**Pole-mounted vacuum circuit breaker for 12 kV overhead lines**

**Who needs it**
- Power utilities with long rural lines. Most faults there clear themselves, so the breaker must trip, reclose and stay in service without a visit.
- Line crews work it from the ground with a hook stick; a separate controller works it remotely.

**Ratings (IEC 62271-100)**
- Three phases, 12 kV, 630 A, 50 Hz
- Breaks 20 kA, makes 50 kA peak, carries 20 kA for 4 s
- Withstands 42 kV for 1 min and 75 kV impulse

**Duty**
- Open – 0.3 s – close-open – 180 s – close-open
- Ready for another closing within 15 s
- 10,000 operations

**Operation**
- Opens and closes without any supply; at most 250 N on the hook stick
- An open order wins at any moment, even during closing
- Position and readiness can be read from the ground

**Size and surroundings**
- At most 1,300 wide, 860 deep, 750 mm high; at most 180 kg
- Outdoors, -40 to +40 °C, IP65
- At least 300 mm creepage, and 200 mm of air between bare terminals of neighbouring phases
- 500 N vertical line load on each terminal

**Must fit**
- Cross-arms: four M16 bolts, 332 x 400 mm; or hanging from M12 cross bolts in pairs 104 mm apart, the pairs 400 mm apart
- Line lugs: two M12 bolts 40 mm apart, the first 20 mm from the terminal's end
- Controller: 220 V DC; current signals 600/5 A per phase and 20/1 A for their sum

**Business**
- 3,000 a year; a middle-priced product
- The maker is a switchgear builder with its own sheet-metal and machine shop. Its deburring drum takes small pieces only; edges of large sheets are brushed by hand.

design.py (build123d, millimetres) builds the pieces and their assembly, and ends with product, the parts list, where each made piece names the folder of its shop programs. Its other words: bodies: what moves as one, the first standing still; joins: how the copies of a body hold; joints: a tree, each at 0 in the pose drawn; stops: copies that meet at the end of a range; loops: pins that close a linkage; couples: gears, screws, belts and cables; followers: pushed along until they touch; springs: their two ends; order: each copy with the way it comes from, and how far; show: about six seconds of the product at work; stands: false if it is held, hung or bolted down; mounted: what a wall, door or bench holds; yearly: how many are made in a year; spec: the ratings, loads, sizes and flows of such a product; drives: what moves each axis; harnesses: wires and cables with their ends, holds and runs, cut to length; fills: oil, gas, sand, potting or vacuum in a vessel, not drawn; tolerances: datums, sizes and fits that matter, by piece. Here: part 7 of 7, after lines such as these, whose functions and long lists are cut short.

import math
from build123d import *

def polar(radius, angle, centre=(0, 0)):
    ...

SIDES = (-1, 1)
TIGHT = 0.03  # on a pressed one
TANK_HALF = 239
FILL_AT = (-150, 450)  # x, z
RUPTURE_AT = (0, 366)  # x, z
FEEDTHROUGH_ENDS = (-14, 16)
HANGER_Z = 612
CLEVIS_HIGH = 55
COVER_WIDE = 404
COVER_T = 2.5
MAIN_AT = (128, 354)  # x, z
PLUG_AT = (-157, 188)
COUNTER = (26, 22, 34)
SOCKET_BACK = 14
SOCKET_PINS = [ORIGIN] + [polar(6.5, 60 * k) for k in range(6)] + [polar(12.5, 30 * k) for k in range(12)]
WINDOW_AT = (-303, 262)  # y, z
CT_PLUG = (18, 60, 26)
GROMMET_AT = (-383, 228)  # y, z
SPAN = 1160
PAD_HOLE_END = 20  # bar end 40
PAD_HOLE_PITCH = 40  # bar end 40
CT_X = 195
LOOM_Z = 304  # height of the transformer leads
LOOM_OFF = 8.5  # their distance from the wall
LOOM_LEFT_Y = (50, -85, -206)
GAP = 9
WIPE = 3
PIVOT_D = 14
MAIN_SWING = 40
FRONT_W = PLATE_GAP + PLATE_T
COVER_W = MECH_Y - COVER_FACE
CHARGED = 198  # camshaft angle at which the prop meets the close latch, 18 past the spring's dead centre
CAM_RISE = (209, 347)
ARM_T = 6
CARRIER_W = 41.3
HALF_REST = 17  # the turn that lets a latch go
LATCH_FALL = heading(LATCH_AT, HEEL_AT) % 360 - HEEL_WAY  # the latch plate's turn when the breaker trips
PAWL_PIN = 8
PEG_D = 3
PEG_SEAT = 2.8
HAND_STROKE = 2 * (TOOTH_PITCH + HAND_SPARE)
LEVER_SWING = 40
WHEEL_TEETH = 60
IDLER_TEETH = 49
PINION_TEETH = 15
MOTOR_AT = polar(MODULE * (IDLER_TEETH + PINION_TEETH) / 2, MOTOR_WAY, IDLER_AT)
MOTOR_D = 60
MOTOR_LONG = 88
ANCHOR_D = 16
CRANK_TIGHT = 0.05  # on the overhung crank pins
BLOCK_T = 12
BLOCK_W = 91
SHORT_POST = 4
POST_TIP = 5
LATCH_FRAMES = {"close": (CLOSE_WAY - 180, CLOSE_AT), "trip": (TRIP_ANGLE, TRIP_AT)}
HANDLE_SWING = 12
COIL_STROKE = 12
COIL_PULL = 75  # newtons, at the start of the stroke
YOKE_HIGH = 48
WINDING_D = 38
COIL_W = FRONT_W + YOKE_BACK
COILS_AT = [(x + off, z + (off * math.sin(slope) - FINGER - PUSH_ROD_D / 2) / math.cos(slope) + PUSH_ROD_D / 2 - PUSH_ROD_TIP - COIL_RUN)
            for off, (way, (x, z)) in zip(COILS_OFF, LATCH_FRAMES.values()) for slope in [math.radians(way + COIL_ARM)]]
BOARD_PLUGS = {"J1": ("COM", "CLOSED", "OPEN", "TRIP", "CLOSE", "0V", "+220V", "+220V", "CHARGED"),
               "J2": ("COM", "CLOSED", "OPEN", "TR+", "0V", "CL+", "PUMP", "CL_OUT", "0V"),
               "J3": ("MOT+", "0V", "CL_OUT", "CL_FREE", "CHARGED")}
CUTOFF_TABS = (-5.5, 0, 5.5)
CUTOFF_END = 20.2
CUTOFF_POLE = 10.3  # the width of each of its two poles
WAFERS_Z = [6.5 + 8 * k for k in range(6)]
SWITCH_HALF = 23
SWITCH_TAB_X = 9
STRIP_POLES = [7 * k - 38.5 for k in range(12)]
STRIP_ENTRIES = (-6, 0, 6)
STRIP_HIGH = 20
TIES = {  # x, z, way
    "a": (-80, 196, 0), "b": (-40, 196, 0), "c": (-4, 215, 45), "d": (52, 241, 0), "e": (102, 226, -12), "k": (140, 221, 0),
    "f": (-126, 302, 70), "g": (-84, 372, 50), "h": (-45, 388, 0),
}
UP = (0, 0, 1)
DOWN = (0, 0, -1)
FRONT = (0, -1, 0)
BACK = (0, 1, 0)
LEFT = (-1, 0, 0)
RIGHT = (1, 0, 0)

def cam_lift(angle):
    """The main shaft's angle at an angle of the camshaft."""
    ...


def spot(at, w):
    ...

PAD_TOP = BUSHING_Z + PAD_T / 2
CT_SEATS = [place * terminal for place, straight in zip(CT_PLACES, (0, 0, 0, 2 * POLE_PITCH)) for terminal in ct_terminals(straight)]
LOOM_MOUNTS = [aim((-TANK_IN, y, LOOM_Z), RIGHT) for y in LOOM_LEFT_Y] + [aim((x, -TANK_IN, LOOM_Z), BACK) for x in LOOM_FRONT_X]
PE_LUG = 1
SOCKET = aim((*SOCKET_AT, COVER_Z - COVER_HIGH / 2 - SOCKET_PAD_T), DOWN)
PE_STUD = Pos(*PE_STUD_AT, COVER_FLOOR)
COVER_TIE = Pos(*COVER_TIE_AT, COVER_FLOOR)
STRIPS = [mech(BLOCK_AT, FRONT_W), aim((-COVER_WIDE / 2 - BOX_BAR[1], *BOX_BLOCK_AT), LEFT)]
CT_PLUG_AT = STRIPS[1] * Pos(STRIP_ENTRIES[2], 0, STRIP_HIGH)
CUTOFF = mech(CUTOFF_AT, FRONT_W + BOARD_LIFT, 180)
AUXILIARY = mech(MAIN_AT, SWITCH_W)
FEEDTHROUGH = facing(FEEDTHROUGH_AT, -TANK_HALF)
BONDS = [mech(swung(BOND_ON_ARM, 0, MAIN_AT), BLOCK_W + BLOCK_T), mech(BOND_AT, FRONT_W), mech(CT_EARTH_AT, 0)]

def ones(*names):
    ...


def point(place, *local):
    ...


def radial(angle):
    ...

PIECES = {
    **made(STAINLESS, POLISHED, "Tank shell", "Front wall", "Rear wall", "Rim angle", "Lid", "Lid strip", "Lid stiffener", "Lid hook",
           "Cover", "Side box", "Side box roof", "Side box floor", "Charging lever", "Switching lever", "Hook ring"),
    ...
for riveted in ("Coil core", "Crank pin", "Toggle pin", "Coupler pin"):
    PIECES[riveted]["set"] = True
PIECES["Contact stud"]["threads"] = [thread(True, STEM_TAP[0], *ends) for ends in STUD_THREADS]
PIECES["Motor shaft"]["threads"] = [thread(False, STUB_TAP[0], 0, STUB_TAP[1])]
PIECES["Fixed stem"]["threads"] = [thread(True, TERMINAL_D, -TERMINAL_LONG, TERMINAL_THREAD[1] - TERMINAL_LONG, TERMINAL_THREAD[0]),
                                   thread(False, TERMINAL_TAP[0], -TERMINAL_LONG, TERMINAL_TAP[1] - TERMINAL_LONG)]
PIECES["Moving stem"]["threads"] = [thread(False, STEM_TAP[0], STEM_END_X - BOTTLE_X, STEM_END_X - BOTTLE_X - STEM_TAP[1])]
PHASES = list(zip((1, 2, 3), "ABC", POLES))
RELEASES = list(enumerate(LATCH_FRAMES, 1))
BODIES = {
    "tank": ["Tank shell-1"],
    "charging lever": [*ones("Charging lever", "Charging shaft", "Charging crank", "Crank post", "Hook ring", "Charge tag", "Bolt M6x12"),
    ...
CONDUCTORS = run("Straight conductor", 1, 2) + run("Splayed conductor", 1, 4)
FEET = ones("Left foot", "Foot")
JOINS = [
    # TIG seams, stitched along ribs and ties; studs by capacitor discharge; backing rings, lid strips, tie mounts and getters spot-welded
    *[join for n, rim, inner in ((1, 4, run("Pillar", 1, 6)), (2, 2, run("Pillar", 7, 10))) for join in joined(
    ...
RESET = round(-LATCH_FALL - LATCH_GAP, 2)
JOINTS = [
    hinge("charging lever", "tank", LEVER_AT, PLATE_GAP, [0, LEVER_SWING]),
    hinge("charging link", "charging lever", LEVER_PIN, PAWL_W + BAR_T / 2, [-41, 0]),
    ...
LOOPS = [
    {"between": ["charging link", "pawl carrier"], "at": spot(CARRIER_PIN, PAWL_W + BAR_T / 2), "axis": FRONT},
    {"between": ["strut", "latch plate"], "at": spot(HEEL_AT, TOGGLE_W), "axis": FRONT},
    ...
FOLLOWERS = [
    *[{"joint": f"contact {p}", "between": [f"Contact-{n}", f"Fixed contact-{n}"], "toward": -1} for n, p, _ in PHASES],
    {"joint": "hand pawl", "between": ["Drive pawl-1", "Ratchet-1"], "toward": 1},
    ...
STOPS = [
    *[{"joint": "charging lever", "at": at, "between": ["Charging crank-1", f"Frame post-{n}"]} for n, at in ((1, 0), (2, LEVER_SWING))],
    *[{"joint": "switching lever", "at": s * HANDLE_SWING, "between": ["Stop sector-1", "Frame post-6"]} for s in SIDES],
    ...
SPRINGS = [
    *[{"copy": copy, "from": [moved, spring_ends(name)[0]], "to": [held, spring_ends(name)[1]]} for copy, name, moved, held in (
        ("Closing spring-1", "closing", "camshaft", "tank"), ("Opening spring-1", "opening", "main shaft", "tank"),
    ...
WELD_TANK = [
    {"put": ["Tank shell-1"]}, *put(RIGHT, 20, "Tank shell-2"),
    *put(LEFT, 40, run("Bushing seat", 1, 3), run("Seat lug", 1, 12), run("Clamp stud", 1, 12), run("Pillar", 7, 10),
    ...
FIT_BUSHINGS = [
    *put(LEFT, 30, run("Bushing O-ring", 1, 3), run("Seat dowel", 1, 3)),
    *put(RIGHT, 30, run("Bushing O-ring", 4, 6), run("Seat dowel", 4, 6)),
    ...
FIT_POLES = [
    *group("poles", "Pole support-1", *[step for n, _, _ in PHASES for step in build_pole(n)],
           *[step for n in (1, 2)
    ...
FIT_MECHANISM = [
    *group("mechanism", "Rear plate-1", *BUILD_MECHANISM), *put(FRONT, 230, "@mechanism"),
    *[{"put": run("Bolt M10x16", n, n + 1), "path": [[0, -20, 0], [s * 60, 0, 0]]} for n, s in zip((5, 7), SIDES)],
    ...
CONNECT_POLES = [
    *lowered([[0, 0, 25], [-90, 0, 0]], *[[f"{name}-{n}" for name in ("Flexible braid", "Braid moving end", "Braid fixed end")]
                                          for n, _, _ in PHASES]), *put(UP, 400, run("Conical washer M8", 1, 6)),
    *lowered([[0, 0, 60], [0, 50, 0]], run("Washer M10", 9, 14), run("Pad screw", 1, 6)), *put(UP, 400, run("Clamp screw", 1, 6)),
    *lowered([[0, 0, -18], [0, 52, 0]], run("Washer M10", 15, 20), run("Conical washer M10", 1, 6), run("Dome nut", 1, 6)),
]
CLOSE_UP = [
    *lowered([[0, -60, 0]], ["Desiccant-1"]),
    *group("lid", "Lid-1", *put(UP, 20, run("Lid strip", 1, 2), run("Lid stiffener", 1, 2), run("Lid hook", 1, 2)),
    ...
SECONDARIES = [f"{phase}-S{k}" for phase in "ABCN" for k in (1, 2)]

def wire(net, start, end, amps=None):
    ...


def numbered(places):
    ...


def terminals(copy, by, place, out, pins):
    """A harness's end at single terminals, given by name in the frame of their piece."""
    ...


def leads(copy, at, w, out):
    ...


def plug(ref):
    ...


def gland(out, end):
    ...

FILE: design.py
def transformer_harness():
    """Two leads from each transformer, up to the ties on the tank's walls and along them to the feedthrough."""
    ends = {name: {"on": f"Transformer terminal-{n}", "by": "ring M4", "at": point(seat, 0, 0, 0), "out": LEFT if name[0] == "N" else RIGHT,
                   "row": UP}
            for n, (name, seat) in enumerate(zip(SECONDARIES, CT_SEATS), 1)}
    holds = {f"t{n}": {"tie": f"Tie mount-{n}", "at": point(mount, 0, 0, LOOM_OFF), "along": BACK if n <= len(LOOM_LEFT_Y) else RIGHT}
             for n, mount in enumerate(LOOM_MOUNTS, 1)}
    holds["drop"] = {"at": point(FEEDTHROUGH, 0, 22, -42), "along": UP}
    runs = [[name, length, [math.copysign(CT_X, end["at"][0]), end["at"][1], LOOM_Z - 4], tie]
            for (name, end), tie, length in zip(ends.items(), ("t3", "t3", "t2", "t2", "t1", "t1", "t8", "t8"),
                                                (90, 80, 100, 90, 100, 90, 110, 90))]
    runs += [["t1", 138, "t2", 124, "t3", 39, "t4", 65, "drop"], ["t8", 93, "t7", 108, "t6", 108, "t5", 75, "drop"], ["drop", 38, "gland"]]
    ends["gland"] = gland(BACK, FEEDTHROUGH_ENDS[0])
    wires = [wire(net, f"{net}.1", f"gland.{n}") for n, net in enumerate(SECONDARIES, 1)]
    return {"name": "Transformer leads", "after": "Bolt M8x20-18", "ends": ends, "holds": holds, "runs": runs, "wires": wires}


def side_box_harness():
    """From the feedthrough to the strip in the side box. Each S2 is earthed on this side of the plug.

    Before the cover comes off, the plug is pulled, which shorts the transformers, and is pushed back through the window.
    """
    ends = {"gland": gland(FRONT, FEEDTHROUGH_ENDS[1]),
            "plug": {"on": "Transformer strip-1", "drawn": "Transformer plug-1", "by": "heavy-duty 8", "out": BACK,
                     "at": point(CT_PLUG_AT, CT_PLUG[0] - 4, 18, CT_PLUG[2] - 8), "after": "Transformer plug-1"},
            "star": {"by": "splice", "at": spot((-158, 205), 45), "along": DOWN},
            "earth": {"on": "Rear plate-1", "by": "ring M4", "at": point(BONDS[2], 0, 0, 0), "out": LEFT, "row": FRONT}}
    wires = [wire(net, f"gland.{n}", f"plug.{n}") for n, net in enumerate(SECONDARIES, 1)] + [wire("PE", "star.1", "earth.1")]
    wires += [[f"{net}>PE", f"gland.{n}", "star.1", "1.5 mm2 green-yellow"] for n, net in enumerate(SECONDARIES, 1) if net[-1] == "2"]
    return {"name": "Side box leads", "after": "Bolt M10x16-7", "ends": ends, "wires": wires,
            "runs": [{"via": ["gland", 140, [-COVER_WIDE / 2, *WINDOW_AT], "plug"], "cover": "braid"}, ["gland", 85, "star", 70, "earth"]]}


def socket_harness():
    """It stays in the cover; its loop lets the cover come off far enough to pull J1."""
    ends = {"socket": terminals("Control socket-1", "solder", SOCKET, UP, numbered((*at, -SOCKET_BACK) for at in SOCKET_PINS[:-1])),
            "J1": {**plug("J1"), "after": "@cover"},
            "counter": leads("Counter-1", (PLUG_AT[0] + COUNTER[0] / 2, PLUG_AT[1] - 7), COVER_W - 20, RIGHT),
            "strip": terminals("Transformer strip-1", "ferrule", STRIPS[1], LEFT,
                               numbered((STRIP_ENTRIES[0], y, STRIP_HIGH) for y in STRIP_POLES[2:10])),
            "earth": {"on": "Cover stud-13", "by": "ring M6", "at": point(PE_STUD, 0, 0, PE_LUG), "out": LEFT, "row": UP}}
    holds = {"fork": {"at": spot((-118, 172), 142), "along": FRONT},
             "tie": {"tie": "Tie mount-9", "at": point(COVER_TIE, 0, 0, LOOM_OFF), "along": RIGHT},
             "grommet": {"by": "Grommet-1", "at": [(COVER_T - COVER_WIDE) / 2, *GROMMET_AT], "along": LEFT}}
    runs = [["socket", 36, "fork"], ["fork", 90, spot((-100, 165), 160), spot((-88, 150), 135), "earth"],
            {"via": ["fork", 150, spot((-120, 192), 163), spot((-138, 220), 150), "grommet", 125, [-252, -372, 258], "strip"],
             "cover": "braid"}, ["fork", 85, spot((-100, 162), 166), "tie"],
            {"via": ["tie", 345, spot((-5, 153), 160), spot((22, 171), 162), spot((-5, 189), 164), spot((-95, 194), 165),
                     spot((-138, 226), 170), "J1"], "cover": "braid"}, ["counter", 42, "fork"]]
    control = BOARD_PLUGS["J1"]
    wires = [wire("PE", "socket.1", "earth.1"), *[wire(net, f"socket.{1 + n}", f"J1.{n}") for n, net in enumerate(control, 1)],
             *[wire(net, f"socket.{1 + len(control) + n}", f"strip.{n}") for n, net in enumerate(SECONDARIES, 1)],
             *[wire(net, f"socket.{2 + control.index(net)}", f"counter.{n}", 0.01) for n, net in enumerate(("CHARGED", "0V"), 1)]]
    return {"name": "Socket harness", "after": "Socket cap-1", "ends": ends, "holds": holds, "runs": runs, "wires": wires}


def plate_ties(names, bundle):
    return {name: {"tie": "Front plate-1", "at": spot((x, z), FRONT_W + bundle / 2), "along": radial(way)}
            for name, (x, z, way) in TIES.items() if name in names}


def motor_harness():
    """The cut-off switch feeds the motor until the spring is charged, and then the signal; its second pole then frees the close coil."""
    tabs = {name: (CUTOFF_END + 1, y, pole * CUTOFF_POLE) for pole, names in ((0.5, ("C", "NO", "NC")), (1.5, ("C2", "NO2")))
            for name, y in zip(names, CUTOFF_TABS)}
    ends = {"J3": plug("J3"), "motor": leads("Motor case-1", polar(MOTOR_D / 2 - 2, 180, MOTOR_AT), FRONT_W + MOTOR_LONG - 12, LEFT),
            "cut-off": terminals("Cut-off switch body-1", "spade 4.8", CUTOFF, LEFT, tabs)}
    holds = {"fork": {"at": spot((-124, 258), 122), "along": BACK}, **plate_ties("fgh", 7)}
    runs = [["J3", 45, "fork"], ["motor", 55, "fork"], ["fork", 65, spot((-127, 275), 95), "f", 85, "g", 45, "h", 56, "cut-off"]]
    wires = [wire("MOT+", "J3.1", "cut-off.C"), wire("MOTOR", "cut-off.NC", "motor.1"), wire("0V", "motor.2", "J3.2", 0.25),
             wire("CHARGED", "cut-off.NO", "J3.5"), wire("CL_FREE", "J3.4", "cut-off.C2"), wire("CL_OUT", "cut-off.NO2", "J3.3")]
    return {"name": "Motor harness", "after": "Screw M3x25-1", "ends": ends, "holds": holds, "runs": runs, "wires": wires}


def on_strip(wires):
    """The entries that these wires use on the mechanism's strip, named by pole and row."""
    used = [end.removeprefix("strip.") for _, *both, _, _ in wires for end in both if end.startswith("strip.")]
    return terminals("Terminal block-1", "ferrule", STRIPS[0], FRONT,
                     {name: (STRIP_ENTRIES["abc".index(name[-1])], STRIP_POLES[int(name[:-1]) - 1], STRIP_HIGH) for name in used})


def coil_harness():
    """From the board along the front plate to the strip; the leads of both coils join it."""
    wires = [wire(net, f"J2.{n}", f"strip.{n}a") for n, net in enumerate(BOARD_PLUGS["J2"], 1)]
    wires += [wire("CL_COIL", "close.1", "strip.10a"), wire("0V", "close.2", "strip.9b", 0.1), wire("TR_COIL", "trip.1", "strip.11a"),
              wire("0V", "trip.2", "strip.5b", 0.1)]
    ends = {"J2": plug("J2"), "strip": on_strip(wires),
            **{name: leads(f"Coil winding-{n}", (x - WINDING_D / 2, z + YOKE_HIGH - 11), COIL_W, LEFT)
               for (n, name), (x, z) in zip(RELEASES, COILS_AT)}}
    holds = {**plate_ties("abc", 9), **plate_ties("d", 10), **plate_ties("ek", 11.4)}
    runs = [["J2", 110, spot((-125, 196), 130), "a", 41, "b", 44, "c", 68, spot((20, 234), 90), "d", 55, "e", 40, "k", 130,
             spot((159, 210), 112), spot((162, 205), 145), "strip"], ["close", 42, "c"], ["trip", 56, "e"]]
    return {"name": "Coil harness", "after": "Screw M5x10-7", "ends": ends, "holds": holds, "runs": runs, "wires": wires}


def auxiliary_harness():
    """Wafers 1 and 5 conduct while the breaker is open, 2 to 4 while it is closed; 6 is spare."""
    wafers = [(("CL_OUT", "8c"), ("CL_COIL", "10c")), (("TR+", "4c"), ("TR_COIL", "11c")), (("CL+", "6c"), ("PUMP", "7c")),
              (("COM", "1c"), ("CLOSED", "2c")), (("COM", "1b"), ("OPEN", "3c"))]
    wires = [wire(net, f"switch.{n}", f"strip.{entry}") for n, (net, entry) in enumerate(sum(wafers, ()), 1)]
    tabs = numbered((s * SWITCH_TAB_X, -SWITCH_HALF - 1, z) for z in WAFERS_Z[:len(wafers)] for s in SIDES)
    ends = {"switch": terminals("Auxiliary switch case-1", "spade 4.8", AUXILIARY, DOWN, tabs), "strip": on_strip(wires)}
    return {"name": "Auxiliary switch leads", "after": "Screw M5x10-5", "ends": ends,
            "runs": [["switch", 135, spot((150, 262), 155), "strip"]], "wires": wires}


def earth_harness():
    """A loop round the main shaft earths it past its ball bearings."""
    ends = {name: {"on": copy, "by": "ring M4", "at": point(seat, 0, 0, 0), "out": radial(way), "row": FRONT}
            for name, copy, seat, way in zip(("arm", "plate"), ones("Opening arm", "Front plate"), BONDS, (20, 0))}
    loop = [spot(polar(reach, way, MAIN_AT), w) for reach, way, w in ((50, 35, 107), (55, -5, 98))]
    return {"name": "Shaft earth lead", "after": "Cross pin 8-5", "ends": ends, "runs": [["arm", 122, *loop, "plate"]],
            "wires": [["PE", "arm.1", "plate.1", "2.5 mm2 flex green-yellow"]]}


def duty(cam, close, trip):
    """One cycle from a camshaft angle: the motor charges until its pawl is thrown out, the toggle resets, and the two orders are given."""
    def toggle(angle, shaft, latch=-LATCH_FALL, seconds=0.1, motor=False):
        move = {"camshaft": cam + angle, "main shaft": round(shaft, 2), "latch plate": round(latch, 2)}
        return {"move": {**move, "charging wheel": cam + angle} if motor else move, "seconds": seconds, "steady": True}

    return [toggle(181, 0, 0, seconds=1.2, motor=True),
            *[toggle(angle, 0, latch, motor=True) for angle, latch in ((189, -10), (193, -25), (CHARGED, RESET))],
            {"move": close, "seconds": 0.4},
            toggle(CAM_RISE[0], 0), *[toggle(angle, cam_lift(angle) + 0.6) for angle in (222, 236, 252, 300, 325, CAM_RISE[1])],
            toggle(360, MAIN_SWING),
            {"move": dict.fromkeys(close, 0), "seconds": 0.4},
            {"move": trip, "seconds": 0.5},
            toggle(360, 25, -23), toggle(360, 0, 0, seconds=0.2),
            {"move": dict.fromkeys(trip, 0), "seconds": 0.3}]


product = {
    "name": "Outdoor pole-mounted vacuum circuit breaker, 12 kV 630 A",
    "yearly": 3000,
    "pieces": PIECES,
    "bodies": BODIES,
    "joins": JOINS,
    "joints": JOINTS,
    "loops": LOOPS,
    "followers": FOLLOWERS,
    "stops": STOPS,
    "springs": SPRINGS,
    "couples": [{"follows": "idler", "drive": "charging wheel", "ratio": -WHEEL_TEETH / IDLER_TEETH,
                 "between": ["Idler gear-1", "Charging wheel-1"]},
                {"follows": "motor", "drive": "idler", "ratio": -IDLER_TEETH / PINION_TEETH,
                 "between": ["Motor pinion-1", "Idler gear-1"]}],
    # The motor is rated at the wheel, behind gears of 4 to 1.
    "drives": [{"joint": "charging wheel", "by": ["Motor case-1", "Motor shaft-1"], "rated": 45, "peak": 90, "speed": 30, "brake": False},
               *[{"joint": f"{name} coil", "by": [f"Coil winding-{n}", f"Coil plunger-{n}"], "rated": COIL_PULL, "peak": 2 * COIL_PULL,
                  "speed": 600, "brake": False} for n, name in RELEASES]],
    # Main circuit, 12 kV 630 A: left pad, conductor through its 600/5 A transformer, braid, interrupter, braid, right conductor and pad.
    # Control supply, 220 V DC, fused at 6 A in the pole's controller: it enters at the control socket, as do the close and trip orders.
    #   Motor, 50 W: fuse and diode on the board, cut-off switch.
    #   Close coil: diode and anti-pump relay on the board, cut-off switch (made when charged), strip 1, auxiliary switch NC.
    #   Trip coil: diode on the board, strip 1, auxiliary switch NO.
    #   Position and charged signals: auxiliary and cut-off switches, over the board to the socket.
    #   Counter: on the charged signal, which comes once in each cycle, whether coils or levers work the breaker.
    #   Transformer secondaries, 5 A and 1 A: feedthrough, plug and strip in the side box, socket. Their only earth is on the rear plate.
    "harnesses": [transformer_harness(), side_box_harness(), motor_harness(), coil_harness(), auxiliary_harness(), earth_harness(),
                  socket_harness()],
    "order": WELD_TANK + FIT_BUSHINGS + FIT_POLES + FIT_MECHANISM + CONNECT_POLES + CLOSE_UP,
    "show": [{"move": {"charging lever": LEVER_SWING, "camshaft": HAND_STROKE}, "seconds": 0.8},
             {"move": {"charging lever": 0, "charging wheel": HAND_STROKE}, "seconds": 0.5},
             *duty(0, {"close coil": COIL_STROKE}, {"trip coil": COIL_STROKE}),
             {"move": {"charging wheel": 360}, "seconds": 0.4, "steady": True},
             *duty(360, {"switching lever": -HANDLE_SWING}, {"switching lever": HANDLE_SWING})],
    # The pins' press seats.
    "tolerances": {name: {"features": [{"at": [d / 2, 0, z], "size": "js6"}]} for name, d, z in (
        ("Link pin", PIVOT_D + TIGHT, 0), ("Crank pin", ANCHOR_D + CRANK_TIGHT, BLOCK_W + BLOCK_T / 2),
        ("Pawl pin", PAWL_PIN + TIGHT, -ARM_T / 2), ("Bar pin", PAWL_PIN + TIGHT, -ARM_T / 2),
        ("Short post", SHORT_POST + TIGHT, -ARM_T / 2), ("Crank post", POST_TIP + TIGHT, CARRIER_W + ARM_T / 2),
        ("Pawl peg", PEG_D + TIGHT, PEG_SEAT / 2))},
    # It is bolted to two cross-arms by its feet, or else hung by the hanger's sleeves.
    "stands": False,
    "mounted": FEET,
    "fills": [{"in": "Tank shell-1", "of": "SF6 gas", "litres": 85}, {"in": "Dashpot body-1", "of": "silicone oil 5 cSt", "litres": 0.005},
              *[{"in": f"Ceramic-{n}", "of": "vacuum", "litres": 0.25} for n, _, _ in PHASES]],
    "spec": {"size": [SPAN, 775, HANGER_Z + CLEVIS_HIGH], "grams": 140000, "volts": 12000, "amps": 630, "hz": 50, "ka": 20, "bil_kv": 75,
             "watts_lost": 120, "ip": "IP65", "use": "outdoor", "celsius": [-40, 40],
             "loads": [{"in": "Tank shell-1", "bar": 0.7}, {"joint": "charging lever", "newtons": 250},
                       {"on": "Straight conductor-2", "newtons": 500, "way": DOWN,
                        "at": [SPAN / 2 - PAD_HOLE_END - PAD_HOLE_PITCH / 2, 0, PAD_TOP]}],
             "work": [{"drive": "charging lever", "by": "arm", "out": "pawl carrier", "travel": 30, "newtons": 45000},
                      # the opening spring, against the gas on three bellows
                      {"drive": "main shaft", "by": "spring", "out": "trunnion B", "travel": GAP + WIPE, "newtons": 400},
                      *[{"drive": f"{name} coil", "by": "motor", "out": f"{name} latch", "travel": HALF_REST, "newtons": 1500,
                         "rated": COIL_PULL} for name in LATCH_FRAMES]],
             "flows": [{"of": "SF6 gas", "bar": 0.1, "in": [FILL_AT[0], TANK_HALF + 1, FILL_AT[1]],
                        "out": [RUPTURE_AT[0], TANK_HALF, RUPTURE_AT[1]], "bore": 4}],
             "mates": [[copy, "bar end 40"] for copy in CONDUCTORS]},
}
